We build unmanned aircraft to order for weather services and research groups. They need a long-range weather drone that is sent from the coast into hurricanes, low over the sea, where no crew can go.

1. About 50 a year, ordered one or two at a time, each fitted out for its customer.
2. Stay up 15 hours with a 0.45 kg payload and 10 hours with 2.3 kg, at 100 km/h or more.
3. Our standard payload is 60 mm across and 101 mm long, with three M3 threads on a 44 mm circle in its rear face, and a fourth in its side, 76 mm ahead of that face. It must look straight down. Heavier payloads use the same threads.
4. Carry our flat satellite terminal (242 x 284 x 22 mm, 0.9 kg, 40 W) with a clear view of the sky.
5. Measure airspeed, temperature and humidity in undisturbed air.
6. Leave from our launch rail: 18 kg at most, at 10 g. Its shuttle grips four studs with 12 mm heads on 8 mm necks, in pairs 537 mm apart, on body sides 195 mm apart. It pushes the rear pair.
7. Land on short grass or sand, without a runway.
8. Fly in heavy rain and salt spray, and take sharp vertical gusts of 10 m/s at cruise.
9. If the main power source stops, keep at least 10 minutes of powered flight.
10. Span 2.7 m at most. With the wings off, body and tail fit a crate of 1.6 x 0.6 x 0.5 m. One person does this with hand tools.
11. Our chargers and ground supplies are 37 V.
12. It must be cheap for its class, since some won't come back.

We are a small printing and machining shop. We have no composite lay-up, and 50 a year won't pay for costly moulds.

# The design

**What fifteen hours in a storm asks for**

I start from 18 kg and a cruise of 116 km/h (32 m/s). A wing of 2.413 m by 188 mm has 0.45 m², so it carries 389 N/m² at a lift coefficient of about 0.6. At an assumed lift-to-drag ratio of 11, drag is 16 N and thrust power 0.5 kW. With 70% efficiency from bus to thrust, and 0.1 kW for electronics, the aircraft draws about 0.82 kW.

A 10 m/s gust gives 1 + 1.225 x 32 x 10 x 5 / (2 x 389) = 3.5 g; I size for 4 g. The launch puts 18 x 98.1 = 1,770 N on the two rear studs.

**Petrol for the hours, electricity for the propellers**

Batteries alone lose at once: 0.82 kW for 15 hours is 12.3 kWh, or some 60 kg of cells. An engine that turns a propeller directly is lighter than a hybrid, but when it stops the flight is over.

I therefore choose a series hybrid. A 30 cc two-stroke turns a generator rated at 1.25 N m, which at 8,500 rpm is 1.1 kW. A ten-cell, 37 V, 6 Ah pack buffers the bus: 222 Wh at 0.82 kW is 16 minutes without the engine. The generator is also the starter, with 4 N m. Two motors at 20 A each, and up to 6.8 A for flight rails, terminal, computer and fan, make 46.8 A at full throttle. The pack gives 45 A, so without the engine the controllers must limit each motor to 19 A.

**Propellers, nose and landing**

One nose propeller would sit where the payload, camera and cooling inlet must go. Two 355 mm propellers on the wing, 610 mm apart, leave the nose free and pass the body's sides by 30 mm. In cruise each needs about 0.31 kW; at 6,500 rpm that is 0.45 N m, against the motor's 0.7 N m rating.

Wheels want a runway and add drag, so the aircraft lands on two laminate runners. An upright blade would clear their plane by only 2.5 mm. The motor controllers therefore park the blades level by an index sensor. Folding blades would strike the wing's leading edge.

**A wing without lay-up**

A printed skin 1.2 mm thick would weigh about 0.46 kg a panel. A phenolic laminate section of 0.7 mm weighs 0.36 kg and is stiffer, so I saw and rout the skins from that. Bought carbon tubes of 22 x 20 mm are the spars, and a 19.9 x 15 mm joiner runs through the body. At 4 g the root moment is about 180 N m; over the joiner's 524 mm³ that is 340 MPa. The maker's strength figure and a load test must show that the tube carries it. Four printed ribs a side are bonded to the spar, slid into the skin dry, and fixed by epoxy injected into a groove round each rib.

The airspeed and humidity probes sit on the left tip, at least 650 mm outboard of the propeller's disc.

**A body that opens like a drawer**

The shell is a laminate box tube, 195 x 235 mm with a 1 mm wall. Parts mounted on its walls could be reached only through hatches. Instead, engine, tanks and most electronics are held by a 3 mm plywood deck and the two printed frames at its ends, and this chassis slides in from the front against a stop. Side screws and the rail studs then hold it.

Each rear stud takes 885 N. Its neck, drilled for an M3 screw, has 41 mm², so shear is 21 MPa in 6061-T6. Its 8 mm spigot bears on skin and frame at a mean 25 MPa (885 / (8 x 4.4)). The push also tilts the stud: unless the screw holds it, the spigot's end presses at about 90 MPa, twice what nylon bears. The frame needs a longer metal seat there, then a pull test.

**Fuel that stays put**

One tank 494 mm long, half full in a 15° climb, lets its fuel run about 90 mm aft. With 3.3 kg of fuel in a 14 kg aircraft, the balance moves 21 mm, from station 479 (measured from the nose) to 500. The neutral point is estimated at 500 to 510, so that loses.

I use three polyethylene cells of 1.9, 5.3 and 1.9 litres, hosed in series and vented only at the rear one. Fuel moves only as the engine draws it, and the middle cell empties last. Rotation moulding suits these hollow shapes, and its simple two-part moulds are still to be quoted. At launch the cells bear on the rear frame through foam pads.

**Heat, rain and vapour**

Air enters a grille in the chin and strikes a wall, where water drains at the foot. The air turns up round a drip ledge to a sealed fan. It passes battery and generator, then goes through the cylinder's fins and out of side louvres. At half the fan's free flow, 18 l/s carries 22 W/K, so 1 kW of cylinder heat warms the air by about 46 K.

A plywood firewall faced with 0.3 mm aluminium, the deck and sponge strips part the engine from tanks, autopilot and radio. The fan keeps the bay under pressure, so vapour isn't drawn in. The muffler lies outside, on the roof. The generator set stands on four rubber mounts, and two rubber stops take its weight at launch.

**Torque at the control surfaces**

My estimated hinge moments at full travel and top speed are 0.55 N m for an aileron, 0.7 for the elevator and 0.22 for the rudder. A 1.05 N m servo with a 16 mm arm on a 23.6 mm horn gives an aileron 1.5 N m. The elevator's 12 mm arm on a 22 mm lever gives 1.9. The rudder has at least 0.65 N m. These are peaks; a third of each is the continuous rating, so full travel at top speed can't be held for long on any surface, and the autopilot must limit it.

**Making fifty a year**

Covers, frames, ribs and tail surfaces are sintered PA12: they come in many shapes, and none needs a mould. Many lie in the printer so that layers follow the load or bores stay round. Most flat parts are laser-cut and most round ones turned. The engine's cradle, the rail studs and the muffler are 6061-T6; bent sheet parts are 5052-H32. The generator's hub is 7075-T6 and its flywheel C45 steel. Engine, motors, servos, battery, controllers and carbon tubes are bought.

**Leads and hoses**

The loom runs in a channel high on the left, clear of the generator. Motor phases run in the wing's nose and signal leads behind the spar. The root plugs mate as the wing slides on. The power board has a gasketed case, and the battery and nose fan unplug outside it. Fuel hoses wear fire sleeve ahead of the firewall.

**Building and servicing**

Generator set and avionics go on the open deck and the tanks under it, and this chassis then enters the shell. Muffler, nose, rear body and tail follow, then wings and propellers. To take a wing off, one M3 screw comes out below its root and the panel slides off the joiner. Once the chassis is out, and the loom's channel and the cooling duct are off it, the generator set lifts straight out ahead of the joiner's sleeve.

**Check against the brief**

- Volume: the wing's and body's laminate sections are made to order, and their tooling is still to be quoted. The other processes suit 50 a year; the tank moulds are their main tooling. Printed parts adapt to each customer without any.
- Endurance: to be tested. At 0.4 kg/kWh, an optimistic figure for a small two-stroke, and 86% efficiency from crank to bus, consumption is 0.82 / 0.86 x 0.4 = 0.38 kg/h. The 6.7 kg of fuel lasts about 17.5 hours. Fifteen hours allow 0.47 kg/kWh at most; if the bench shows more, as is common at this size, the engine must change. With 2.3 kg of payload, 4.7 kg of fuel fits under 18 kg, for about 12 hours.
- Speed: 116 km/h planned; to be tested.
- Standard payload: met; the pod takes its 60 x 101 mm and all four screws, and has a window underneath. Heavy payload: on paper, 0.65 kg of trim weights under the tail hold the balance to 13 mm further forward, on the stable side, but room is missed. The pod holds under 0.4 litres, and 2.3 kg at the standard payload's density fills about 1.5. Before release for such payloads I must add a second pod, longer and, to stay within the crate, also wider ahead of the cowl. It carries the payload further forward and comes near the camera's view, so trim weights, fuel, crate length and that view must be worked out again. The model doesn't have this second pod yet; it still has only the small one.
- Terminal: carried, partly under a nylon fairing whose paint has no metal pigment; reception to be tested.
- Undisturbed air: met for the propellers' wake; the readings are to be tested.
- Rail: stud sizes and spacing met, with 12 mm heads on 8 mm necks, 537 mm apart; for 10 g the rear studs' seats must change, then be tested. Take-off mass met on paper, at 10.8 + 6.7 = 17.5 kg of 18 with the light payload; to be weighed.
- Landing: to be tested. A propeller that fails to park will probably break; I must ask the buyer about that, or raise the motors.
- Rain, spray and gusts: to be tested.
- Flight without the engine: met on paper, 16 minutes against the 10 needed, from a full pack.
- Span 2.413 m of 2.7: met. Crate: met, at 1.44 x 0.47 x 0.39 m in 1.6 x 0.6 x 0.5, with the wing joiner drawn out. Hand tools: met, with one screw a side.
- 37 V: met, with ten cells.
- Cost: not costed; all parts must be priced before release.

My own goal was 9.45 kg without fuel, with the light payload. The parts add up to 10.8 kg, so I miss it by 1.35 kg. It comes out of the fuel for heavy payloads, so the laminate and nylon parts must still be lightened.

design.py (build123d, millimetres) builds the pieces and their assembly, and ends with product, the parts list, where each made piece names the folder of its shop programs. Its other words: bodies: what moves as one, the first standing still; joins: how the copies of a body hold; joints: a tree, each at 0 in the pose drawn; loops: pins that close a linkage; cables: drawn only; order: each copy with the way it comes from, and how far; show: about six seconds of the product at work; yearly: how many are made in a year; spec: the ratings, loads, sizes and flows of such a product; drives: what moves each axis; tools: tool points with their payload; balances: it walks, flies, swims or balances. Part 1 of 5:

FILE: design.py
"""Dragoon a twin-propeller weather drone with a series-hybrid power plant.

Airframe pieces are built on the aircraft's datum: x to the right wing, z up from the belly runners,
and y forward, so that a station (measured aft from the tip of the nose pod) is -y.
Turned, bent and bought pieces are built on their own axes.
"""
import math
from functools import cache

from build123d import *


UP, DOWN, RIGHT, LEFT, FORE, AFT = (0, 0, 1), (0, 0, -1), (1, 0, 0), (-1, 0, 0), (0, 1, 0), (0, -1, 0)
SIDES = (1, -1)  # right, left
ADD, CUT, KEEP = Mode.ADD, Mode.SUBTRACT, Mode.INTERSECT
STANDS, HANGS = (Align.CENTER, Align.CENTER, Align.MIN), (Align.CENTER, Align.CENTER, Align.MAX)

# Fits and fastenings
FIT = 0.3  # a side, between pieces that plug together
BOND, SNUG, WELD_GAP = 0.2, 0.1, 0.1  # adhesive line, the same at plywood that is sanded to fit, and play in a joint that is welded
PLAY, KNUCKLE_GAP = 0.35, 0.6  # a printed hinge on its pin, and between its knuckles
WALL, REAR_WALL = 1.3, 1.05  # printed covers, thinner behind the wing for balance
M3_CLEAR, M4_CLEAR, M5_CLEAR = 3.4, 4.5, 5.5
M3_WELL = 6.6  # counterbore for a button head
INSERT_D, INSERT_L, INSERT_HOLE, BOSS_D = 4, 5, 7, 9  # M3 heat-set insert, its hole and its boss
PILOT_D, SMALL_CLEAR = 1.7, 2.4  # for 2.2 tapping screws; M2 passes too
SINKS = {2: 4.48, 3: 6.72}  # heads of ISO 10642
PLY = 3
LEAD_IN = 0.9  # chamfer on what slides into the shell

# Fuselage
BODY_FRONT, BODY_REAR, BODY_W, BODY_R = 177, 774, 195, 30
BODY_H, SKIN = 235, 1
RUNNER_W, RUNNER_T, RUNNER_L, RUNNER_X, RUNNER_RAMP = 12, 3, 540, 50, 60  # both ends are cut on the slant
HALF, BELLY, BACK = BODY_W / 2, RUNNER_T, RUNNER_T + BODY_H
GRIP = SKIN + FIT  # from the shell's outside to what plugs into it
LINER = HALF - GRIP
ROOF_SCREW_X, ROOF_SCREW_EDGE = 36, 6
SIDE_SCREW_Z, LUG_Z = (95, 170), 60  # no screw head stands in the line of the rail lugs
COWL_SCREW_S, FRONT_SCREW_S, REAR_SCREW_S, SOCKET_SCREW_S = 190, 211, 748, 763
RAIL_SCREW_S, RAIL_SCREW_Z = (242, 258, 318), 146
LUG_D, LUG_NECK, LUG_H, LUG_RIM, LUG_SPIGOT = 12, 8, 4.5, 2.4, 5  # launch rail lug
LOUVRE_S, LOUVRE_Z, LOUVRE_T = (251, 352), (152, 230), 1.2
LOUVRE_WINDOW = (264, 339, 166, 206)  # stations and heights
BAY_INLET = (566, 620, 139, 150)  # under each wing root, for the avionics bay
PANEL_S, PANEL_Z, PANEL_T = (656, 718), (150, 190), 1.5
PANEL_WINDOW, PANEL_DEPTH, WELL_END = (664, 704, 155, 185), 9.5, 684
TOGGLE_S, ARMING_S = 674, 693
FILLER_S, VENT_S, DOT_Z, DOT_D = 475, 444, 201, 18
DOT_BORE, DOT_THREAD, SPARK_HOLE, SPARK_COVER_D = 12, 8, 22, 26.5
DOT_WASHER_T, DOT_LIFT = 1, 0.8  # the sealing washer under each cap, free and squeezed
DRAIN_S, DRAIN_X, DRAIN_D = (171, 806), 62, 4  # in cowl and boom socket; the shell has four, beside the belly pad
SHELL_DRAIN_S = (230, 728)

# Nose. Rows: station, half width, bottom, top, corner radius
COWL_ROWS = [(35, 12, 108, 138, 11), (37, 27, 90, 156, 24), (41, 43, 72, 174, 36), (48, 57, 56, 190, 44), (56, 66, 45, 201, 47), (67, 74, 35, 211, 47),
             (87, 81, 24, 221, 44), (118, 90, 12, 231, 38), (148, 96, 5, 236, 33), (BODY_FRONT, HALF, BELLY, BACK, BODY_R)]
SPIGOT_L, COWL_TAPER = 18, (4.5, 2.5)  # length and depth of the lead-in behind the spigot
GRILLE_HALF, GRILLE_Z, GRILLE_SLOT, GRILLE_PITCH, GRILLE_COUNT, GRILLE_BAR = 35, 46, 7, 10, 6, 3  # air inlet in the chin
TRAP_S, TRAP_T, TRAP_DRAIN_X, LEDGE_Z, LEDGE_L, LEDGE_LIP = 67, 1.2, 18, 111, 9, 4  # the water trap's wall behind it
BLOWER_X, BLOWER_Z, BLOWER_W, BLOWER_L, BLOWER_BORE, BLOWER_PITCH = 16, 151, 60, 38, 55, 50  # the cooling fan, on the back of that wall
POD_X, POD_D, DOME_SEAM, POD_SEAM, POD_END, POD_WALL = -53, 70, 42, 55, 123, 2
POD_Z, POD_SCREW_R, SENSOR_R = 197, 22, 30
CATCH_W, CATCH_T, CATCH_ROOT, CATCH_AT, CATCH_BARB = 8, 1.4, 3, 15, 0.8  # the dome's four snap arms
SIGHT_S, SIGHT_D, SIGHT_T, DOME_SCREW_S = 29, 18, 1, 45  # the payload looks straight down, ahead of the cowl
EYE_X, EYE_Z, EYE_D, EYE_S, CAMERA_D = 14, 195, 22, 64, 14

# Chassis
FRONT_FRAME, REAR_FRAME, FRAME_WALL, FRONT_WEB = (200, 220), (738, 756), 1.6, 1.2
BEAM_Z, FRONT_STOP = (30, 90), 216  # the frames' box beams, from rail lug to rail lug, and the face of the front one
SEAL_T, SEAL_GAP = 3, 2.2  # sponge strip between the engine bay's edges and the shell, free and squeezed
DECK_Z, DECK_HALF, DECK_S = 135, HALF - SKIN - SEAL_GAP, (FRONT_FRAME[0] + FRONT_WEB, REAR_FRAME[1] - FRAME_WALL)  # its ends butt on the frames' webs, and so space the rail lugs
STOP_HALF, STOP_L, STOP_H = 15, 10, 5
DECK_UNDER = DECK_Z - PLY
CHEEK_S, CHEEK_TOP, CHEEK_DEPTH, FIREWALL_S = (416, 556), 208, 10, 482.5
BELLY_PAD_T = 8
# Three cells in a row, which lie against the rear frame. Forward, upward and sideways they have room to grow by 4 %: swell in petrol, and moulding scatter
TANK_L, END_TANK_L, TANK_GAP, TANK_HALF, TANK_Z = 286, 100, 4, 91.5, (BELLY + SKIN + BELLY_PAD_T, 125)
TANK_R, TANK_TOP_R, TANK_EDGE, TANK_WALL, SWELL = 20, 14, 6, 1.5, 0.04
TANK_PITCH = (TANK_L + END_TANK_L) / 2 + TANK_GAP
TANK_S = REAR_FRAME[0] - TANK_GAP - END_TANK_L / 2 - TANK_PITCH
REBATE, REBATE_R, BEAD_W, BEAD_DEPTH = 20, 7, 20, 2.5  # the middle cell's hose ways, and the bead that stiffens it
NIPPLE_X, NIPPLE_Z, NIPPLE_L, TANK_PORT_D = TANK_HALF - TANK_TOP_R, TANK_Z[1] - TANK_TOP_R, 14, 10
BELLY_PAD, BELLY_PAD_S = (2 * (DRAIN_X - DRAIN_D), REAR_FRAME[0] - FRONT_FRAME[1]), (FRONT_FRAME[1] + REAR_FRAME[0]) / 2  # from frame to frame
TANK_PAD_T, CELL_PAD, FRONT_PAD = 8, (160, 80, 5), (130, 50, 25)  # foam: over the cells, behind each, and ahead of the row
LOOM_X, LOOM_S, LOOM_Z = (-86, -60.5), (282, 404), (218, 231)  # the channel that leads the loom past the generator
NECK_X, NECK_S, NECK_D, NECK_TOP, NECK_BORE = -42, 540, 36, 146, 24
STRAP_S, STRAP_W, STRAP_T, STRAP_R = (288, 462, 684), 20, 1.2, 24
STRAP_Z = BELLY + SKIN + STRAP_T + BOND  # the straps pass under the belly pad and, drawn tight, sink into it
BATTERY, BATTERY_S, BATTERY_Z, TRAY_FLOOR, TRAY_T, TRAY_TOP = (132, 70, 53), 107, 64, 5, 3, 118
BOARD_W, BOARD_H, BOARD_R, BOARD_T, BOARD_Z, BOARD_S, BOARD_EDGE = 130, 80, 3, 1.6, 162, 197, 5
BOARD_PLUGS = {"battery": (0, -30), "motors": (28, -30), "generator": (-36, -30), "starter": (-56, -4), "fan": (-56, 16), "servos": (-26, 31),
               "terminal": (57, -16), "computer": (57, 0), "avionics": (42, 34), "ignition": (20, 34), "switch": (4, 34), "flight": (-42, 31), "head": (-56, -18)}
BOARD_LEADS = {"battery": (4.5, 11), "motors": (4.5, 7.2), "generator": (4.5, 7.2), "starter": (3, 0), "fan": (3, 0), "servos": (4, 0), "terminal": (4, 0),
               "computer": (3, 0), "avionics": (4, 0), "ignition": (3, 0), "switch": (3, 0), "flight": (4, 0), "head": (3, 0)}  # diameter, and the pitch of a pair
CASE_H, CASE_WALL, CASE_GAP, CASE_RIM, CASE_GASKET_T, CASE_LIFT, LEAD_SEAL_T = 34, 1, 0.8, 3.6, 3, 2, 3  # the board's case; its gasket, free and squeezed; the foam round its leads
CASE_RIB, CASE_RIB_DEPTH = (1.2, 2.8), 14  # behind the gasket: its faces, from the board's edge, and its depth
FUSE_AT, FUSE_PEG = (-32, -14), 2.4  # the generator fuse's holder
PACK_SOCKET_X, PACK_SOCKET, PACK_PLUG_L, PACK_LEAD_X = -28, (24, 12, 4), 18, 22  # the battery's main socket and its plug, and the flight lead's place
GNSS_X, GNSS_S, GNSS_Z = 40, 140, 212
SHELF_HALF, GUSSET_L, GUSSET_H = 23, 36, 19  # the navigation aerial's shelf
PILOT_X, PILOT_S, PILOT_FEET, DAMPER_D, DAMPER_H, PILOT_TRAY_T = 4, 546, (56, 84), 9, 9, 2

# Generator set
CRANK_X, ENGINE_S, ENGINE_FOOT, PORT_X, PORT_H = -33, 399, 33, 54, 31
SHIELD_T, CRADLE_T, GASKET_T = 0.3, 3.42, 0.46
BUFFER_D, BUFFER_H, BUFFER_PLATE, BUFFER_STUD, BUFFER_BOSS, BUFFER_THREAD = 15, 15, 1.5, 10, (7, 6.5), 5.5
BUMPER_X, BUMPER_L, BUMPER_GAP = (-60, 22), 25, 1.2  # on the firewall, behind the cradle's rear arms: they take the set's weight at the launch
CRADLE_Z = DECK_Z + SHIELD_T + BUFFER_H
CRANK_Z = CRADLE_Z + CRADLE_T + ENGINE_FOOT
BUFFERS = [(-45, 82), (-22, -46), (55, 82), (55, -46)]  # from the crank's axis and the cylinder's plane; all lie ahead of the joiner's sleeve, so that the set lifts out
FEET = [(x, y) for x in (-16, 16) for y in (-10, 34)]
FLANGE_Y, FLANGE_SCREW_R, FLANGE_PILOT, CRANK_D = 52, 21.5, 30, 12
STATOR_D, STATOR_BORE, STACK_L, STACK_Y, ROTOR_BORE, AIR_GAP = 70, 51, 18, 65, 40, 0.6
HOUSING_D, HOUSING_L, HOUSING_FLOOR, HOUSING_VENT_D, HOUSING_VENT_R = 74, 41, 4, 7, 30
HUB_Y, HUB_L, HUB_COLLAR, FAN_SCREW_R, CRANK_THREAD = 59, 33, 44, 14, 16
TAPER, TAPER_L, HUB_BORE = 1 / 5, 14, 8.4  # the crank's nose; on its thread the hub's bore leads the rotor into the stator
FLYWHEEL_D, FLYWHEEL_BORE, FLYWHEEL_L, FLYWHEEL_WEB, FLYWHEEL_PILOT = 74, 63, 14, 2, 1
FLYWHEEL_SPIGOT_D, FLYWHEEL_GAP = 68.5, 2.5  # its back runs inside the housing's rim, and its shoulder stands so far off that
KEY_B, KEY_H, KEY_L, KEY_CHAMFER, KEY_SUNK = 3, 3, 10, 0.2, 1.8  # DIN 6885 A
CARB_Y, THROTTLE_H, THROTTLE_SERVO_X, THROTTLE_RANGE = -40, 21, -39, 37.5
FIN_HALF, HEAD_X, HEAD_SCREW_Y, BAFFLE_T, HEAD_LUG_T = (30, 28), 96, 19, 0.61, 0.6  # the cylinder's fins, along and up; the bosses on its head; the temperature sensor's lug
DUCT_X, DUCT_Z, DUCT_END, DUCT_MOUTH, DUCT_SEAL_T = (8, 69), (164.5, 223), 360, (10, 61, 166, 214), 10  # DUCT_MOUTH: x, x, z, z

# Exhaust
EXHAUST_X, CAN_D, CAN_S, PIPE_D, TIP_D, TIP_S, TIP_SLASH = 26, 44, (363, 457), 22, 25, (508, 555), 55
EXHAUST_Z, CAN_WALL, CAP_T, CAP_SPIGOT, PIPE_BORE, PIPE_END = 264, 1.2, 1.5, 1, 19.5, 518
WELL_PITCH, WELL_D, WELL_BORE = 34, 12, 10
HEADER_W, HEADER_L, HEADER_R, HEADER_TOP, PORT_W, PORT_L, PORT_R, WELL_FLOOR = 22, 50, 6, 252, 14, 20, 5, 3
BARB_D, BARB_L, COLLAR_T, COLLAR_GRIP = 24, 4, 1.5, 0.5
HEADER_GAP, COLLAR_RIM = (4, 8), (7, 12)  # across and along: the header's room in the roof
HEADER_H, WELL_H = HEADER_TOP - CRANK_Z - PORT_H - GASKET_T, EXHAUST_Z + CAN_D / 2 - HEADER_TOP
HOOD_FOOT_S, HOOD_FOOT_W, HOOD_PEG = (324, 348), 8, 3  # the strips by which the fairing is bonded on
HOOD_ROWS = [(306, 3, 241), (309, 11, 252), (316, 17, 265), (330, 22, 279), (344, 24.5, 287), (358, 25.5, 290)]  # station, half width, top; 5 of air part it from the hot, shaking can

# Wing
SPAN, CHORD, LEADING = 2413, 188, 414
TRAILING, ROOT_X, TIP_X = LEADING + CHORD, 110, 1124.5
WING_Z, THICKNESS, NOSE_H, NOSE_PART, EDGE_T, WING_SKIN = 158, 0.15, 11, 0.18, 1.2, 0.7  # flat-bottomed section
SPAR_S, SPAR_Z, SPAR_D, SPAR_BORE, SPAR_END = 470, WING_Z + 14.2, 22, 20, 1100
JOINER_D, JOINER_BORE, JOINER_L = 19.9, 15, 760
RIB_X, RIB_W, RIB_RIM, RIB_WEB = (270, 450, 630, 1000), 8, 1.7, 1.2
GLUE_W, GLUE_DEPTH, GLUE_S = 3, 0.7, (504, 512)  # the groove round each rib, and the holes in the skin's underside at its two ends
WEB_S = (533.5, 534.5)  # the skin's rear web
PLUG_W, PLUG_H, PLUG_L, PLUGS = 22, 9, 10, [(443, WING_Z + 14), (498, WING_Z + 13)]  # motor and signal plugs
PLUG_WALL = 1.2
PIN_S, PIN_Z, PIN_D, PIN_L, TONGUE_S = 515, WING_Z + 11, 6, 32, 525.5
FILLET_ROWS = [(HALF + 0.8, 19, 34, 4.5), (100, 9.5, 24, 2.7), (104, 3.5, 11, 1.4), (ROOT_X, 1, 1, 1)]  # x, and how far it stands ahead of, behind and round the wing
CUFF_S, CUFF_X = 497, 118
AILERON_X, END_RIB_X, BLADE_S, AILERON_RANGE = (763.5, 1123.5), (750, 762.5), 563, 20
HINGE_S, HINGE_Z, HINGE_R, HINGE_ROD, HINGE_ROD_X = 538.5, WING_Z + 16.6, 3.3, 3, (753, 1133)
SERVO_X, SERVO_S, SERVO_Z, HORN_Z = 839, 500, WING_Z + 9, WING_Z - 7
BAY_X, BAY_S, BAY_RIM, COVER_T, COVER_PAD = (797, 849), (485, 530), 9, 1.2, 2.5
TIP_OUTLINE = [(414.1, 1189), (415, 1192), (417, 1195), (422, 1200), (430, 1203.5), (442, 1206), (456, SPAN / 2), (472, 1206), (493, 1203),
               (519, 1197), (545, 1189), (572, 1178), (TRAILING, 1163)]  # station, x
TIP_SCREW_X, TIP_SCREW_S = 1116, (434, 516)
PITOT_X, PITOT_TIP, SHIELD_X, SHIELD_TIP, PROBE_D, PROBE_END = -1139, 327, -1174, 333, 8, 426
BLISTER_S, BLISTER_W, BLISTER_H = (432, 456), 20, 0.8
PROBE_Z, SHIELD_BORE, SHIELD_CAP_T, SHIELD_CAP_L, SENSOR_SHOULDER = WING_Z + 12, 6.4, 1.5, 4, 44

# Propeller drives
MOTOR_X, MOTOR_S, MOTOR_D, PROP_D = 305, 400, 48, 355
MOTOR_Z, MOTOR_SCREW_R, PROP_PITCH = 180, 12.5, 305
PROP_SEAT, PROP_HUB, PROP_HUB_D, SPINNER_D, SPINNER_L, SHAFT_D, SPINNER_THREAD = 37, 8, 26, 13, 19, 6, 9
NACELLE_ROWS = [(400.5, 22.5), (414, 21.8), (435, 18.5), (455, 13.2), (471, 7.4)]  # station, radius
MOUNT_T, MOUNT_R, MOUNT_REACH, MOUNT_HOLE, TAB_W = 1.52, 18.5, 21, 13, 13
MOTOR_LEAD_R, MOTOR_LEAD_D = 8.5, 10  # the leads leave the motor's back, under its shaft
TABS = [(1, 21, 14), (-1, 12, 7.5)]  # above or below, length, place of its screw

# Rear body. Rows: station, half width, bottom, top, corner radii
BOOM_D, BOOM_S = 98, (778, 1241)
BOOM_Z, BOOM_WALL = 85, 0.6
TERMINAL_HALF, TERMINAL_S = 121, (780, 1064)
SOCKET_TOP, TERMINAL_Z = 136, (138, 160)
BED_S, BED_T = (800, 1040), 3  # foam under the terminal, squeezed by a third
HOLDER_Z = (TERMINAL_Z[0] - 2.5, TERMINAL_Z[1] + 3)
FRONT_LIP, REAR_LIP, HOLDER_END = 785, 1061, 1092
SOCKET_END = 1060
SOCKET_ROWS = [(s, half, low, SOCKET_TOP, r, 5) for s, half, low, r in
               [(BODY_REAR, HALF, BELLY, BODY_R), (830, 93, 6, 34), (900, 78, 17, 44), (980, 59, 29, 50), (SOCKET_END, 52, 33, 51)]]
FAIRING_ROWS = [(s, half, 150, top, 4, r) for s, half, top, r in
                [(BODY_REAR, 96, BACK, 30), (819, 87, 235, 30), (862, 74, 228, 30), (905, 57, 215, 27), (947, 38, 200, 22), (990, 23, 186, 16), (1033, 16.5, 176, 12), (1074, 15, 170, 10)]]

# Tail
CONE_ROWS = [(BOOM_S[1], BOOM_D / 2), (1262, 48), (1284, 46), (1316, 41), (1345, 33.5), (1377, 22), (1400, 10), (1411, 2.5)]  # station, radius
CONE_SPIGOT, BOOM_SCREW_S, BOOM_SCREW_ANGLE, AERIAL_S = 1220, 1227, 47, 1249
ELEVATOR_S, TAIL_END, TAIL_TIP, ELEVATOR_ROOT, TAIL_RANGE = 1345, 1410, 235, 22, 25
KNUCKLES = (35.5, 71, 106, 149, 174, 218, TAIL_TIP)  # elevator and tailplane in turn
TAILPLANE_ROWS = [(28, 1227, 8), (62, 1227, 8), (97, 1228, 7.8), (135, 1233, 7.4), (174, 1244, 6.8), (205, 1255, 6.2), (226, 1264, 5.8), (232, 1268, 5.6), (TAIL_TIP, 1276, 5)]  # x, leading edge, half thickness
KNUCKLE_R, TAIL_SKIN, TAIL_PIN, TAIL_PIN_X = 4.5, 0.8, 2, 64
TAIL_SPAR_S, TAIL_SPAR_D, TAIL_SPAR_L, CROSS_AF, CROSS_L = 1278, 8, 290, 4, 120
LOCK_X, LOCK_S = 29, 1301
FIN_ROWS = [(96, 1216, 8), (134, 1219, 8), (175, 1247, 8), (235, 1271, 7.6), (310, 1292, 7), (370, 1309, 6.2), (385, 1320, 5.6), (390, 1334, 5)]  # z, leading edge, half thickness
FIN_TOP, RUDDER_S, RUDDER_END = FIN_ROWS[-1][0], 1390, (1426, 1440)
RUDDER_KNUCKLES, RUDDER_PIN_Z = (103.5, 235, 255, 370, FIN_TOP), 223  # rudder and fin in turn
FIN_FRAMES, FIN_WEB_TOP = [(LOCK_S, 32), (1338, 25)], 250  # station and underside, above the boom's axis, of the frames that carry the fin's webs
STOCK_D, STOCK_Z, TILLER_L, LEVER_L = 7, (BOOM_Z - 7, 126), 11, 22
TAIL_STOP = TAIL_RANGE + 3  # elevator and rudder meet their stops well short of the linkages' dead centres
FINGER_X, FINGER_L, FINGER_R = (-1, 5), 16, 2.5  # the elevator lever's stop finger
SECTOR, SECTOR_R, SECTOR_Z = (55, 88), 9, (BOOM_Z + 5.5, BOOM_Z + 8.2)  # the tiller's stop sector, in degrees to the right of forward
TRIM_SEATS = [(1282, 46.6), (1310, 42.6)]  # station and depth under the boom's axis
CROSS_SCREW_END, CROSS_SCREW_SEAT = 6, 3.9  # an M2 screw draws each tail surface onto its hexagon, so far from its end and its axis

# Servos and pushrods
WING_ARM, SHORT_ARM, MINI_ARM, ARM_T, WING_ARM_Z, MINI_ARM_Z = 16, 12, 12, 2.5, 3, 12
WING_LUGS, MINI_EARS = [(11.5, -8), (-26.5, -8), (-7.5, -35.5)], (12, -31.5)
ROD_D, ROD_BEND, ROD_TAIL, KEEPER_D, KEEPER_T = 2.5, 5, 2.5, 6, 1.5
EYE_R, EYE_HOLE, EYE_BUSH_D, STOCK_PLAY = 3.4, 2.55, 3.5, 0.3  # a printed eye has a brass bush


# ---------------------------------------------------------------- helpers

def spot(x, station, z):
    return Vector(x, -station, z)


def seat(x, station, z, way, x_dir=None):
    """A place whose z axis points along way: out of a screw's head, or along a unit's axis."""
    return Plane(spot(x, station, z), x_dir=x_dir, z_dir=way).location


def sunk(seats, depth):
    return [place * Pos(0, 0, -depth) for place in seats]


def across(station):
    """Sketch plane with x and z as its axes; it extrudes aft."""
    return Plane.XZ.offset(station)


def along(x):
    """Sketch plane with station and z as its axes; it extrudes to the left."""
    return Plane((x, 0, 0), x_dir=AFT, z_dir=LEFT)


def block(x0, x1, s0, s1, z0, z1, mode=ADD):
    with Locations(spot((x0 + x1) / 2, (s0 + s1) / 2, (z0 + z1) / 2)):
        Box(abs(x1 - x0), s1 - s0, z1 - z0, mode=mode)


def posts(seats, d, depth, mode=ADD):
    """Round posts that run down from their seats."""
    with Locations(*seats):
        Cylinder(d / 2, depth, align=HANGS, mode=mode)


def bores(seats, d, depth):
    posts(seats, d, depth, CUT)


def tube(d, bore, length, z=0, mode=ADD):
    with BuildSketch(Plane.XY.offset(z)) as ring:
        Circle(d / 2)
        if bore:
            Circle(bore / 2, mode=CUT)
    extrude(ring.sketch, length, mode=mode)


def insert_bosses(seats):
    posts(seats, BOSS_D, INSERT_HOLE)
    bores(seats, INSERT_D, INSERT_HOLE)


def window(plane, u0, u1, v0, v1, radius):
    with BuildSketch(plane) as sketch:
        with Locations(((u0 + u1) / 2, (v0 + v1) / 2)):
            RectangleRounded(abs(u1 - u0), abs(v1 - v0), radius)
    return sketch.sketch


def outline(plane, points, radius=0):
    with BuildSketch(plane) as sketch:
        add(Face(Wire.make_polygon(points)))
        if radius:
            fillet(sketch.vertices(), radius)
    return sketch.sketch


def turned(points):
    """A solid about z from its half section, as (radius, z)."""
    with BuildPart() as part:
        revolve(outline(Plane.XZ, points), Axis.Z)
    return part.part


def mirrored(piece):
    with BuildPart() as part:
        add(piece)
        mirror(about=Plane.YZ, mode=Mode.REPLACE)
    return part.part


def rounded(station, half, z0, z1, low, high=None, x=0):
    """A cross-section of the body: a rectangle with its lower and its upper corners rounded."""
    with BuildSketch(across(station)) as sketch:
        with Locations((x, (z0 + z1) / 2)):
            Rectangle(2 * half, z1 - z0)
        fillet(sketch.vertices().group_by(Axis.Y)[0], low)
        fillet(sketch.vertices().group_by(Axis.Y)[-1], high or low)
    return sketch.sketch.face()


def body_section(station, inset=0):
    return rounded(station, HALF - inset, BELLY + inset, BACK - inset, BODY_R - inset)


def body_ring(s0, s1, outer, inner, lead=None):
    """lead: the end, 0 aft or -1 forward, whose outer edge is chamfered."""
    with BuildPart() as ring:
        extrude(body_section(s0, outer), s1 - s0, dir=AFT)
        if lead is not None:
            chamfer(ring.edges().group_by(Axis.Y)[lead], LEAD_IN)
        extrude(body_section(s0, inner), s1 - s0, dir=AFT, mode=CUT)
    return ring.part


def plug_outline(x, station, z, grown):
    """A wing plug's section, grown all round."""
    return window(along(x), station - PLUG_W / 2 - grown, station + PLUG_W / 2 + grown, z - PLUG_H / 2 - grown, z + PLUG_H / 2 + grown, 2 + grown)


def even(rows, count=12):
    """Rows at even steps, on curves that pass through the given ones and never overshoot them."""
    steps = [math.hypot(b[0] - a[0], max(abs(v - u) for u, v in zip(a[1:], b[1:]))) for a, b in zip(rows, rows[1:])]
    rates = [[(v - u) / h for u, v in zip(a, b)] for a, b, h in zip(rows, rows[1:], steps)]
    slopes = [rates[0], *([2 * p * q / (p + q) if p * q > 0 else 0 for p, q in zip(a, b)] for a, b in zip(rates, rates[1:])), rates[-1]]
    out = []
    for i in range(count - 1):
        s, k = i * sum(steps) / (count - 1), 0
        while s > steps[k]:
            s, k = s - steps[k], k + 1
        t, h = s / steps[k], steps[k]
        out.append([(1 + 2 * t) * (1 - t) ** 2 * a + t * (1 - t) ** 2 * h * p + t * t * (3 - 2 * t) * b + t * t * (t - 1) * h * q
                    for a, b, p, q in zip(rows[k], rows[k + 1], slopes[k], slopes[k + 1])])
    return out + [list(rows[-1])]


def lofted(rows, x=0):
    with BuildPart() as part:
        loft([rounded(*row, x=x) for row in rows])
    return part.part


def room(rows, wall, front, rear):
    """The rows of the hollow inside a lofted shell; front and rear move its ends."""
    inner = []
    for k, (s, half, z0, z1, *radii) in enumerate(rows):
        a, b = rows[max(k - 1, 0)], rows[min(k + 1, len(rows) - 1)]
        side, low, high = (wall * math.hypot(1, (b[i] - a[i]) / (b[0] - a[0])) for i in (1, 2, 3))
        s += front if k == 0 else rear if k == len(rows) - 1 else 0
        inner.append((s, half - side, z0 + low, z1 - high, *(max(r - side, 1) for r in radii)))
    return inner


def foil(station):
    """Heights of the wing's lower and upper surface: NACA four-digit thickness on a flat bottom."""
    u = min(max((station - LEADING) / CHORD, 0), 1)
    low = WING_Z + NOSE_H * (1 - math.sqrt(1 - max(1 - u / NOSE_PART, 0) ** 2))
    thick = 10 * THICKNESS * CHORD * (0.2969 * u ** 0.5 - 0.126 * u - 0.3516 * u ** 2 + 0.2843 * u ** 3 - 0.1015 * u ** 4)
    return low, low + thick + EDGE_T * u ** 2


def foil_points(inset=0, end=TRAILING, count=28):
    """The section from the top of its end, round the nose, to where the flat bottom begins."""
    def surface(t):  # t runs from 1 on top through 0 at the nose to below 0 underneath
        station = LEADING + CHORD * t * t
        return Vector(station, foil(station)[t > 0])

    top, bottom, points = math.sqrt((end - LEADING) / CHORD), -math.sqrt(NOSE_PART), []
    for t in [top * (1 - k / count) for k in range(count)] + [bottom * k / (count // 2) for k in range(count // 2 + 1)]:
        way = (surface(t - 0.002) - surface(min(t + 0.002, 1))).normalized()
        point = surface(t) + Vector(-way.Y, way.X) * inset
        points.append((point.X, point.Y))
    return [(end, points[0][1]), *points[1:-1], (points[-1][0], WING_Z + inset)]


def foil_face(x, points, spline=False):
    """A chain of arcs through the points, closed by the flat bottom; a loft takes a spline instead."""
    with BuildSketch(along(x)) as sketch:
        with BuildLine():
            if spline:
                add(Edge.make_spline(points, parameters=list(range(len(points)))))
            else:
                for k in range(0, len(points) - 2, 2):
                    ThreePointArc(*points[k:k + 3])
            Polyline(points[-1], (points[0][0], points[-1][1]), points[0])
        make_face()
    return sketch.sketch.face()


def wing_prism(x0, x1, inset=0, start=None, end=TRAILING):
    """The wing's section, or a part of its chord, drawn out from x0 to x1."""
    with BuildPart() as prism:
        extrude(foil_face(x0, foil_points(inset, end)), x1 - x0, dir=RIGHT)
        if start:
            split(bisect_by=across(start), keep=Keep.TOP)
    return prism.part


def on_wing(x, station):
    """A seat square to the wing's upper surface."""
    slope = foil(station + 0.5)[1] - foil(station - 0.5)[1]
    return seat(x, station, foil(station)[1], (0, slope, 1))


def tail_section(plane, leading, hinge, half, inset=0):
    """A symmetric tail section from its leading edge to its round knuckle; with inset, the hollow in it."""
    front, rear = leading + 2.5 * inset, hinge - 9 * bool(inset)
    shape = [(0.03, 0.36 * half), (0.1, 0.64 * half), (0.22, 0.88 * half), (0.4, half), (0.7, 0.55 * half + 0.5 * KNUCKLE_R), (1, KNUCKLE_R + 0.2 * bool(inset))]
    upper = [(front + (rear - front) * part, high - inset) for part, high in shape]
    lower = [(s, -high) for s, high in upper]
    with BuildSketch(plane) as sketch:
        with BuildLine():
            add(Edge.make_spline([*upper[::-1], (front, 0), *lower], parameters=[-math.sqrt(v) for v, _ in shape[::-1]] + [0] + [math.sqrt(v) for v, _ in shape]))
            if inset:
                Line(lower[-1], upper[-1])
            else:
                ThreePointArc(lower[-1], (hinge + KNUCKLE_R, 0), upper[-1])
        make_face()
    return sketch.sketch.face()


def flap_section(plane, hinge, trailing):
    """A control surface's section: a round nose on the hinge, and a wedge."""
    with BuildSketch(plane) as sketch:
        with BuildLine():
            ThreePointArc((hinge, KNUCKLE_R), (hinge - KNUCKLE_R, 0), (hinge, -KNUCKLE_R))
            Polyline((hinge, -KNUCKLE_R), (trailing, -EDGE_T / 2), (trailing, EDGE_T / 2), (hinge, KNUCKLE_R))
        make_face()
    return sketch.sketch.face()


def flap_room(plane, hinge, trailing):
    taper = (KNUCKLE_R - EDGE_T / 2) / (trailing - hinge)
    front, high = hinge + 7, KNUCKLE_R - TAIL_SKIN - 7 * taper
    rear = front + (high - 0.5) / taper
    return outline(plane, [(front, high), (front, -high), (rear, -0.5), (rear, 0.5)]).face()


def cove(plane, hinge, length, way):
    """Cuts room for the other side's knuckle; way is 1 if that side lies aft."""
    with BuildSketch(plane) as sketch:
        with Locations((hinge, 0)):
            Circle(KNUCKLE_R + 0.5)
        with Locations((hinge + way * 1.6, 0)):
            Rectangle(10, 20)
    extrude(sketch.sketch, length, mode=CUT)


def cone_body(inset=0):
    """The tail cone as a body of revolution; with inset, the hollow in it."""
    rows = [(s, r - inset * (1 + (s - BOOM_S[1]) / 900)) for s, r in CONE_ROWS]
    with BuildPart() as cone:
        with BuildSketch(Plane((0, 0, BOOM_Z), x_dir=AFT, z_dir=(-0.8, 0, 0.6))):
            with BuildLine():
                Spline(*rows)
                Polyline(rows[-1], (rows[-1][0], 0), (rows[0][0], 0), rows[0])
            make_face()
        revolve(axis=Axis((0, 0, BOOM_Z), AFT))
    return cone.part


def sector(first, last, inner, outer, z0, z1, mode=ADD):
    """Part of a ring round the rudder's axis, between two angles to the right of forward."""
    way = Vector(math.sin(math.radians(first)), math.cos(math.radians(first)))
    plane = Plane(spot(0, RUDDER_S, 0), x_dir=way, z_dir=way.cross(Vector(UP)))
    revolve(outline(plane, [(inner, z0), (outer, z0), (outer, z1), (inner, z1)]), Axis(plane.origin, DOWN), last - first, mode=mode)


# ---------------------------------------------------------------- places

def ring_seats(roof_station, side_station):
    roof = [seat(side * ROOF_SCREW_X, roof_station, z, way) for z, way in ((BACK, UP), (BELLY, DOWN)) for side in SIDES]
    return roof + [flank(side, side_station, z) for z in SIDE_SCREW_Z for side in SIDES]


def flank(side, station, z):
    return seat(side * HALF, station, z, (side, 0, 0), FORE)


def under_deck(*places):
    return [seat(x, station, DECK_UNDER, DOWN) for x, station in places]


def round_boom(station, degrees, lean=0):
    way = Vector(math.sin(math.radians(degrees)), 0, math.cos(math.radians(degrees)))
    return Plane(spot(0, station, BOOM_Z) + way * BOOM_D / 2, z_dir=way + Vector(0, -lean, 0)).location


COWL_SCREWS = ring_seats(BODY_FRONT + ROOF_SCREW_EDGE, COWL_SCREW_S)
SOCKET_SCREWS = ring_seats(BODY_REAR - ROOF_SCREW_EDGE, SOCKET_SCREW_S)
LUGS = [flank(side, s, LUG_Z) for s in (FRONT_SCREW_S, REAR_SCREW_S) for side in SIDES]
FRAME_SCREWS = [flank(side, s, SIDE_SCREW_Z[1]) for s in (FRONT_SCREW_S, REAR_SCREW_S) for side in SIDES]
RAIL_SCREWS = [flank(-1, s, RAIL_SCREW_Z) for s in RAIL_SCREW_S]
LOUVRE_SCREWS = [flank(1, s, z) for s in (LOUVRE_S[0] + 6, LOUVRE_S[1] - 6) for z in (170, 201)]
PANEL_SCREWS = [flank(-1, s, z) for s, z in ((659.5, 170), (712, 158), (712, 182))]
DOTS = [flank(-1, FILLER_S, DOT_Z), flank(1, VENT_S, DOT_Z)]
SPARK_PLACE = flank(1, ENGINE_S, CRANK_Z)
DRAINS = [seat(0, s, BELLY, DOWN) for s in DRAIN_S]
SHELL_DRAINS = [seat(side * DRAIN_X, s, BELLY, DOWN) for s in SHELL_DRAIN_S for side in SIDES]
FILLET_SCREWS = {side: [flank(side, 424, WING_Z + 12), flank(side, 547, WING_Z + 24.5)] for side in SIDES}
FILLET_PAD = 3
WING_LOCKS = {side: [seat(side * (ROOT_X - 5.5), TONGUE_S, WING_Z, DOWN)] for side in SIDES}
HOOD_PEGS = [seat(EXHAUST_X, s, BACK, UP) for s in HOOD_FOOT_S]
DECK_SCREWS = [seat(side * 60, s, DECK_Z, UP) for s in (FRONT_SCREW_S + 2, REAR_SCREW_S - 2) for side in SIDES]
CHEEK_FEET = {side: under_deck((side * 88, 424), (side * 88, 546)) for side in SIDES}
RAIL_FEET = under_deck((-89, 250), (-89, 270))
DUCT_FEET = under_deck((84, 268), (84, 336))
SWITCH_FEET = under_deck((-87, 664), (-87, 708))
FOOT_SCREWS = CHEEK_FEET[1] + CHEEK_FEET[-1] + RAIL_FEET + DUCT_FEET + SWITCH_FEET
GNSS_SCREWS = [seat(GNSS_X + side * 18, GNSS_S, GNSS_Z - 2, DOWN) for side in SIDES]
TRAY_SCREWS = [seat(side * 44, FRONT_FRAME[0], z, FORE) for z in (90, 112) for side in SIDES]
BOARD_HOLES = [(i * (BOARD_W / 2 - BOARD_EDGE), j * (BOARD_H / 2 - BOARD_EDGE)) for i in SIDES for j in SIDES]
BOARD_PLACE = seat(0, BOARD_S, BOARD_Z, FORE, LEFT)
BOARD_POSTS = [BOARD_PLACE * Pos(x, y) for x, y in BOARD_HOLES]
POD_PLACE = seat(POD_X, POD_END, POD_Z, FORE, RIGHT)
POD_HOLES = [Rot(0, 0, a) * Pos(POD_SCREW_R, 0) * Rot(180, 0, 0) for a in (45, 135, -15)]
POD_FLOOR = 2
DOME_PLACE = POD_PLACE * Pos(0, 0, POD_END - POD_SEAM)  # local y points down
SIGHT = Plane((0, POD_D / 2, POD_SEAM - SIGHT_S), z_dir=(0, 1, 0)).location
DOME_SCREW = Rot(0, 0, 45) * Plane((0, POD_D / 2, POD_SEAM - DOME_SCREW_S), z_dir=(0, 1, 0)).location
HOLDER_SCREWS = [seat(side * 62, BODY_REAR, sum(TERMINAL_Z) / 2, AFT) for side in SIDES]
CAP_SCREWS = [seat(side * 42, SOCKET_END, 127, AFT) for side in SIDES]
FAIRING_POSTS = [seat(68, 782, 230, UP), seat(-68, 782, 230, UP), seat(0, 1069, HOLDER_Z[1], UP)]
BOOM_SCREWS = [round_boom(BOOM_SCREW_S, side * a) for a in (BOOM_SCREW_ANGLE, 180 - BOOM_SCREW_ANGLE) for side in SIDES]
AERIALS = [round_boom(AERIAL_S, side * 45, 0.08) for side in SIDES]
TAIL_LOCKS = [seat(side * LOCK_X, LOCK_S, BOOM_Z - 2, UP) for side in SIDES]
ELEVATOR_SCREWS = [seat(side * (CROSS_L / 2 - CROSS_SCREW_END), ELEVATOR_S, BOOM_Z - CROSS_SCREW_SEAT, DOWN) for side in SIDES]
RUDDER_SCREW = [seat(CROSS_SCREW_SEAT, RUDDER_S, STOCK_Z[1] - CROSS_SCREW_END, RIGHT)]
TAIL_PLUG = seat(-31, CONE_SPIGOT + 1, BOOM_Z - 8.5, AFT, RIGHT)
PAN_SCREW = [seat(0, 1400, BOOM_Z - 2, DOWN)]
TRIM_INSERTS = [seat(0, s, BOOM_Z - depth, DOWN) for s, depth in TRIM_SEATS]
TIP_SCREWS = {side: [on_wing(side * TIP_SCREW_X, s) for s in TIP_SCREW_S] for side in SIDES}
COVER_SCREWS = {side: [seat(side * x, s, WING_Z - COVER_T, DOWN) for x in (BAY_X[0] - 5, BAY_X[1] + 5) for s in (BAY_S[0] + 4, BAY_S[1] - 6)] for side in SIDES}
MOTORS = [seat(side * MOTOR_X, MOTOR_S, MOTOR_Z, FORE, RIGHT) for side in SIDES]  # local y points down
GLUE_HOLES = {side: [seat(side * x, s, WING_Z, DOWN) for x in RIB_X for s in GLUE_S] for side in SIDES}
MOTOR_HOLES = [Rot(0, 0, 45 + 90 * k) * Pos(MOTOR_SCREW_R, 0) * Rot(180, 0, 0) for k in range(4)]
TAB_SCREWS = [Plane((0, -way * MOUNT_REACH, -at), z_dir=(0, -way, 0)).location for way, _, at in TABS]

ENGINE = Pos(spot(CRANK_X, ENGINE_S, CRANK_Z))
CRANK = ENGINE * Rot(-90, 0, 0)  # local z runs forward along the crank
CRADLE = Pos(spot(CRANK_X, ENGINE_S, CRADLE_Z))
BUFFER_FEET = under_deck(*[(CRANK_X + x, ENGINE_S - y) for x, y in BUFFERS])
FLANGE_HOLES = [Rot(0, 0, 45 + 90 * k) * Pos(FLANGE_SCREW_R, 0) for k in range(4)]
FAN_HOLES = [Rot(0, 0, 60 + 120 * k) * Pos(FAN_SCREW_R, 0) for k in range(3)]
BRACKET_HOLES = [(THROTTLE_SERVO_X, -22), (THROTTLE_SERVO_X, -39)]
HEADER = Pos(spot(CRANK_X + PORT_X, ENGINE_S, CRANK_Z + PORT_H + GASKET_T))
WELLS = [Pos(0, way * WELL_PITCH / 2) for way in SIDES]
HEAD_SCREWS = [Plane((HEAD_X, way * HEAD_SCREW_Y, 0), z_dir=RIGHT).location for way in SIDES]
BLOWER = seat(BLOWER_X, TRAP_S, BLOWER_Z, AFT, RIGHT)  # local y points up
BLOWER_INSERTS = [BLOWER * Pos(way * BLOWER_PITCH / 2, -way * BLOWER_PITCH / 2) for way in SIDES]
BUMPERS = [seat(x, FIREWALL_S - SHIELD_T, CRADLE_Z + CRADLE_T / 2, FORE) for x in BUMPER_X]

# Sealed units on the deck: x, station, size; each is held by two screws from below
UNITS = {"ignition": (-54, 247, (56, 38, 22)), "computer": (2, 249, (48, 50, 20)), "starter": (58, 241, (58, 38, 16)),
         "right": (66, 590, (30, 56, 12)), "left": (-66, 590, (30, 56, 12)), "radio": (20, 700, (54, 36, 14)), "regulator": (20, 663, (48, 26, 12))}
UNIT_PITCH = 36
UNIT_PLACES = {name: Pos(spot(x, s, DECK_Z)) * Rot(0, 0, 90 * (size[1] > 55)) for name, (x, s, size) in UNITS.items()}
UNIT_SCREWS = [place * Pos(way * UNIT_PITCH / 2, 0, -PLY) * Rot(180, 0, 0) for place in UNIT_PLACES.values() for way in SIDES]
PILOT_PLACE = Pos(spot(PILOT_X, PILOT_S, DECK_Z + DAMPER_H))
PILOT_HOLES = [(i * PILOT_FEET[0] / 2, j * PILOT_FEET[1] / 2) for i in SIDES for j in SIDES]
DAMPER_FEET = under_deck(*[(PILOT_X + x, PILOT_S - y) for x, y in PILOT_HOLES])


def linkage(case, arm_way, arm, arm_z, pivot, eye):
    """A servo's case and output, the eye of its arm, the pivot and eye of the horn that it works, and the common axis.
    Both eyes lie in the plane of the arm's inner face."""
    axis = Plane(case).z_dir
    arm_eye = case.position + axis * arm_z + Vector(arm_way).normalized() * arm
    return {"case": case, "output": Plane(case.position, x_dir=arm_way, z_dir=axis).location, "axis": axis, "pivot": pivot, "eyes": [arm_eye, eye],
            "length": (eye - arm_eye).length, "rod": Plane(arm_eye, x_dir=eye - arm_eye, z_dir=axis).location}


HORN_X, LEVER_X, TILLER_Z = SERVO_X + WING_ARM_Z, -9, BOOM_Z + 2.5
TILLER_REACH = TILLER_L * math.sin(math.radians(45))
LINKS = {
    **{f"{name} aileron": linkage(seat(side * SERVO_X, SERVO_S, SERVO_Z, (side, 0, 0), FORE), DOWN, WING_ARM, WING_ARM_Z,
                                  spot(side * HORN_X, HINGE_S, HINGE_Z), spot(side * HORN_X, HINGE_S, HORN_Z)) for name, side in (("right", 1), ("left", -1))},
    "elevator": linkage(seat(LEVER_X + WING_ARM_Z, 1252, BOOM_Z - 12, LEFT, AFT), DOWN, SHORT_ARM, WING_ARM_Z,
                        spot(LEVER_X, ELEVATOR_S, BOOM_Z), spot(LEVER_X, ELEVATOR_S, BOOM_Z - LEVER_L)),
    "rudder": linkage(seat(11, 1318, TILLER_Z - MINI_ARM_Z, UP, AFT), (2, -1, 0), MINI_ARM, MINI_ARM_Z,
                      spot(0, RUDDER_S, TILLER_Z), spot(-TILLER_REACH, RUDDER_S - TILLER_REACH, TILLER_Z)),
    "throttle": linkage(seat(CRANK_X + THROTTLE_SERVO_X, ENGINE_S - CARB_Y, CRANK_Z + THROTTLE_H - MINI_ARM_Z, UP, AFT), FORE, MINI_ARM, MINI_ARM_Z,
                        spot(CRANK_X, ENGINE_S - CARB_Y, CRANK_Z + THROTTLE_H), spot(CRANK_X, ENGINE_S - CARB_Y - MINI_ARM, CRANK_Z + THROTTLE_H)),
}


def lug_seats(name):
    """The faces that a wing servo's lugs lie on; its screws come from above."""
    return [Pos((LINKS[name]["case"] * Pos(x, 0, z)).position) * Pos(0, 0, -1) for x, z in WING_LUGS]


def ear_seats(name):
    return [LINKS[name]["case"] * Pos(x, 0) for x in MINI_EARS]


# ---------------------------------------------------------------- fuselage

SHELL_HOLES = [  # seats and diameter
    (COWL_SCREWS + SOCKET_SCREWS + FRAME_SCREWS + RAIL_SCREWS + LOUVRE_SCREWS + PANEL_SCREWS + FILLET_SCREWS[1] + FILLET_SCREWS[-1], M3_CLEAR),
    (HOOD_PEGS, M3_CLEAR),
    (LUGS[:2], LUG_NECK + 2 * FIT),  # the front lugs only guide
    (LUGS[2:], LUG_NECK + 0.1),  # the shuttle drives the rear ones
    (DOTS, DOT_BORE + 2 * FIT),
    ([SPARK_PLACE], SPARK_HOLE),
    (SHELL_DRAINS, DRAIN_D),
    ([flank(side, SPAR_S, SPAR_Z) for side in SIDES], SPAR_BORE + 0.5),
    ([flank(side, PIN_S, PIN_Z) for side in SIDES], PIN_D + 0.3),
]
ROOF_OPENING, WINDOW_R = (HEADER_W + 2 * HEADER_GAP[0], HEADER_L + 2 * HEADER_GAP[1], HEADER_R + HEADER_GAP[0]), 5
PLUG_WINDOWS = [(s - PLUG_W / 2 - 1, s + PLUG_W / 2 + 1, z - PLUG_H / 2 - 1, z + PLUG_H / 2 + 1, 3) for s, z in PLUGS]
SIDE_WINDOWS = {side: {name: (*corners, WINDOW_R), "avionics inlet": (*BAY_INLET, WINDOW_R), "motor plug window": PLUG_WINDOWS[0], "signal plug window": PLUG_WINDOWS[1]}
                for side, name, corners in ((1, "cooling outlet", LOUVRE_WINDOW), (-1, "switch opening", PANEL_WINDOW))}


def make_fuselage_shell():
    with BuildPart() as shell:
        add(body_ring(BODY_FRONT, BODY_REAR, 0, SKIN))
        for seats, d in SHELL_HOLES:
            bores(sunk(seats, -1), d, 4)
        for side, windows in SIDE_WINDOWS.items():
            for size in windows.values():
                extrude(window(along(side * HALF), *size), 3, both=True, mode=CUT)
        with BuildSketch(Plane(spot(CRANK_X + PORT_X, ENGINE_S, BACK))):
            RectangleRounded(*ROOF_OPENING)
        extrude(amount=3, both=True, mode=CUT)
    return shell.part


def make_belly_runner():
    end, ramp = RUNNER_L / 2, RUNNER_T / 2 * math.tan(math.radians(RUNNER_RAMP))
    with BuildPart() as runner:
        extrude(outline(Plane.YZ, [(ramp - end, 0), (end - ramp, 0), (end + ramp, RUNNER_T), (-end - ramp, RUNNER_T)]), RUNNER_W / 2, both=True)
    return runner.part


def make_chassis_stop():
    """Bonded on the shell's floor; against it, the chassis lies under all its screw holes."""
    with BuildPart() as stop:
        block(-STOP_HALF, STOP_HALF, REAR_FRAME[1], REAR_FRAME[1] + STOP_L, BELLY + SKIN, BELLY + SKIN + STOP_H)
    return stop.part

LUG_PROFILE = [(LUG_D / 2 - 0.4, LUG_H), (LUG_D / 2, LUG_H - 0.4), (LUG_D / 2, LUG_H - LUG_RIM), (LUG_NECK / 2, LUG_H - LUG_RIM),
               (LUG_NECK / 2, 0.3 - LUG_SPIGOT), (LUG_NECK / 2 - 0.3, -LUG_SPIGOT)]


def make_rail_lug():
    """The launch rail's shuttle grips its neck; its spigot takes the shear through shell and frame."""
    with BuildPart() as lug:
        add(turned([(0, LUG_H), *LUG_PROFILE, (0, -LUG_SPIGOT)]))
        with Locations((0, 0, LUG_H)):
            CounterSinkHole(M3_CLEAR / 2, SINKS[3] / 2, counter_sink_angle=90)
    return lug.part


def make_nose_cowl():
    """Rain and spray that pass the grille strike the wall behind it and run out at its foot. The air alone turns up round the drip ledge to the fan,
    which blows it past battery and generator, and last through the cylinder's fins."""
    rows, spigot_end, wall = even(COWL_ROWS), BODY_FRONT + SPIGOT_L, TRAP_S - TRAP_T
    eye = [seat(EYE_X, EYE_S, EYE_Z, FORE)]
    with BuildPart() as cups:  # the pod's cradle and the camera's funnel
        posts(sunk([POD_PLACE], -POD_END), POD_D + 2 * FIT + 3, POD_END + POD_FLOOR)
        block(-HALF, POD_X + 1.5, 60, POD_END + POD_FLOOR, POD_Z - 1.5, BACK)
        posts(sunk(eye, -30), EYE_D + 3, 32)
        posts(eye, CAMERA_D + 4, 14)
    with BuildPart() as trap:
        block(-HALF, HALF, wall, TRAP_S, BELLY, BACK)
        block(-HALF, HALF, wall - LEDGE_L, wall, LEDGE_Z, LEDGE_Z + TRAP_T)
        block(-HALF, HALF, wall - LEDGE_L, wall - LEDGE_L + TRAP_T, LEDGE_Z - LEDGE_LIP, LEDGE_Z)
        posts([BLOWER], BLOWER_BORE + 2 * TRAP_T, INSERT_HOLE)  # a collar, which keeps running water from the fan's mouth
        bores([BLOWER], BLOWER_BORE, INSERT_HOLE)
    inside = lofted(room(rows, WALL, WALL, 1))
    with BuildPart() as backing:  # deepens the grille's bars
        block(-GRILLE_HALF - 4, GRILLE_HALF + 4, 30, 70, GRILLE_Z - 4, GRILLE_Z + GRILLE_COUNT * GRILLE_PITCH + 1)
        add(Pos(0, -GRILLE_BAR) * inside, mode=CUT)
    with BuildPart() as hollow:
        add(inside)
        add(cups.part, mode=CUT)
        add(backing.part, mode=CUT)
        add(trap.part, mode=CUT)
    with BuildPart() as cowl:
        add(lofted(rows))
        add(hollow.part, mode=CUT)
        add(body_ring(BODY_FRONT - 3, BODY_FRONT, 0.8, GRIP + 1.6))
        add(body_ring(BODY_FRONT, spigot_end, GRIP, GRIP + 1.6))
        for inset, mode in ((GRIP, ADD), (GRIP + 1.6, CUT)):
            loft([body_section(spigot_end, inset), body_section(spigot_end + COWL_TAPER[0], inset + COWL_TAPER[1])], mode=mode)
        insert_bosses(sunk(COWL_SCREWS, GRIP) + BLOWER_INSERTS)
        bores(sunk([POD_PLACE], -POD_END), POD_D + 2 * FIT, POD_END)
        block(-HALF, POD_X - 1, 30, POD_END, POD_Z + 1, BACK + 1, CUT)
        bores(sunk([POD_PLACE * hole for hole in POD_HOLES], -POD_FLOOR), M3_CLEAR, POD_FLOOR)
        bores([POD_PLACE], 16, POD_FLOOR)  # payload lead
        bores(sunk(eye, -30), EYE_D, 30)
        bores(eye, CAMERA_D + 2 * BOND, 14)
        bores(DRAINS[:1], DRAIN_D, 5)
        bores([seat(side * TRAP_DRAIN_X, wall - DRAIN_D / 2 - 0.2, GRILLE_Z, UP) for side in SIDES], DRAIN_D, 15)
        for k in range(GRILLE_COUNT):
            z = GRILLE_Z + k * GRILLE_PITCH
            for side in SIDES:
                extrude(window(across(30), side * GRILLE_BAR / 2, side * GRILLE_HALF, z, z + GRILLE_SLOT, 3), wall - 31, dir=AFT, mode=CUT)
    return cowl.part


def make_pod_body():
    r, length = POD_D / 2, POD_END - POD_SEAM
    bore, groove = r - POD_WALL, length - CATCH_AT - 0.2
    with BuildPart() as pod:
        add(turned([(8, 0), (r - 0.6, 0), (r, 0.6), (r, length), (bore + 0.6, length), (bore, length - 1),
                    (bore, groove), (bore + 1, groove - 1), (bore + 1, groove - 4), (bore, groove - 5), (bore, POD_FLOOR), (8, POD_FLOOR)]))
        bores(POD_HOLES, M3_CLEAR, POD_FLOOR)
    return pod.part


def make_pod_dome():
    """Snaps into the body's groove; a screw into the payload locks it, with its window under the lens."""
    r, straight = POD_D / 2, POD_SEAM - POD_D / 2
    lip, barb, end, seam = r - POD_WALL - FIT, FIT + CATCH_BARB, -CATCH_AT - 4.5, POD_SEAM - DOME_SEAM
    with BuildPart() as dome:
        with BuildSketch(Plane.XZ):
            with BuildLine():
                CenterArc((0, straight), r, 0, 90)
                CenterArc((0, straight), r - WALL, 0, 90)
                Line((0, POD_SEAM), (0, POD_SEAM - WALL))
                Polyline((r, straight), (r, seam + 0.6), (r - 0.4, seam), (r, seam - 0.6), (r, 0), (lip, 0), (lip, -CATCH_AT), (lip + barb, -CATCH_AT - barb),
                         (lip + barb, -CATCH_AT - barb - 0.5), (lip - 0.3, end), (lip - CATCH_T, end), (lip - CATCH_T, 1), (r - WALL, 3), (r - WALL, straight))
            make_face()
        revolve(axis=Axis.Z)
        with Locations((0, 0, -CATCH_ROOT)):
            with GridLocations(r + CATCH_W, r + CATCH_W, 2, 2):
                Box(r, r, r, align=HANGS, mode=CUT)
        posts([SIGHT], SIGHT_D + 4, 3.5)
        bores([SIGHT], SIGHT_D + 2 * BOND, SIGHT_T)
        bores([SIGHT], SIGHT_D - 3, 6)
        posts([DOME_SCREW], BOSS_D, r - SENSOR_R - FIT)
        bores([DOME_SCREW], M3_CLEAR, r - SENSOR_R)
    return dome.part


def make_exhaust_fairing():
    """Two pegs place it on the roof. It is bonded, so that nothing inside the shell stands in the way of the firewall's seal."""
    rows = [(s, half, BACK - 12, top, 1.5, min(half - 0.5, top - BACK + 6)) for s, half, top in HOOD_ROWS]
    with BuildPart() as hollow:
        add(lofted(room(rows[1:], WALL, 0.5, 0.5), EXHAUST_X))
        for station in HOOD_FOOT_S:
            block(-HALF, HALF, station - HOOD_FOOT_W / 2, station + HOOD_FOOT_W / 2, BELLY, BACK + WALL, CUT)
    with BuildPart() as hood:
        add(lofted(rows, EXHAUST_X))
        add(hollow.part, mode=CUT)
        split(bisect_by=Plane.XY.offset(BACK), keep=Keep.TOP)
        posts(HOOD_PEGS, HOOD_PEG, SKIN - BOND)
    return hood.part


def make_louvre_panel():
    s0, s1, z0, z1 = LOUVRE_WINDOW
    with BuildPart() as panel:
        add(body_ring(*LOUVRE_S, -LOUVRE_T, 0))
        block(0, BODY_W, *LOUVRE_S, *LOUVRE_Z, KEEP)
        for k in range(6):  # raked aft, so that the airstream draws the hot air out
            s = s0 + 1 + 12 * k
            extrude(outline(Plane.XY.offset(z0 + 1), [(HALF - 1, -s), (HALF + 2, -s - 3), (HALF + 2, -s - 12.5), (HALF - 1, -s - 9.5)]), z1 - z0 - 2, dir=UP, mode=CUT)
        bores(sunk(LOUVRE_SCREWS, -LOUVRE_T), M3_CLEAR, LOUVRE_T)
    return panel.part


SWITCH_X, SWITCH_Z = PANEL_DEPTH - HALF, sum(PANEL_Z) / 2
ARMING, ARMING_L, ARMING_FLANGE = (11, 21), 14, 2  # XT90 socket: along and up, length, and its flange


def arming_outline(x, grown):
    return window(along(x), ARMING_S - ARMING[0] / 2 - grown, ARMING_S + ARMING[0] / 2 + grown, SWITCH_Z - ARMING[1] / 2 - grown, SWITCH_Z + ARMING[1] / 2 + grown, 1 + grown)


def make_switch_panel():
    """A well for the master switch, and a window through which the arming plug reaches its socket on the chassis."""
    s0, _, z0, z1 = PANEL_WINDOW
    with BuildPart() as panel:
        extrude(window(along(-HALF), *PANEL_S, *PANEL_Z, 3), PANEL_T)
        extrude(window(along(-HALF), s0 + FIT, WELL_END - FIT, z0 + FIT, z1 - FIT, WINDOW_R), -PANEL_DEPTH - 2)
        extrude(window(along(SWITCH_X), s0 + 1.5, WELL_END - 1.5, z0 + 1.5, z1 - 1.5, WINDOW_R - 1), 15, mode=CUT)
        bores([seat(SWITCH_X, TOGGLE_S, SWITCH_Z, LEFT)], 6.3, 2)
        extrude(arming_outline(-HALF, 2 * FIT), PANEL_T, mode=CUT)
        bores(sunk(PANEL_SCREWS, -PANEL_T), M3_CLEAR, PANEL_T)
    return panel.part
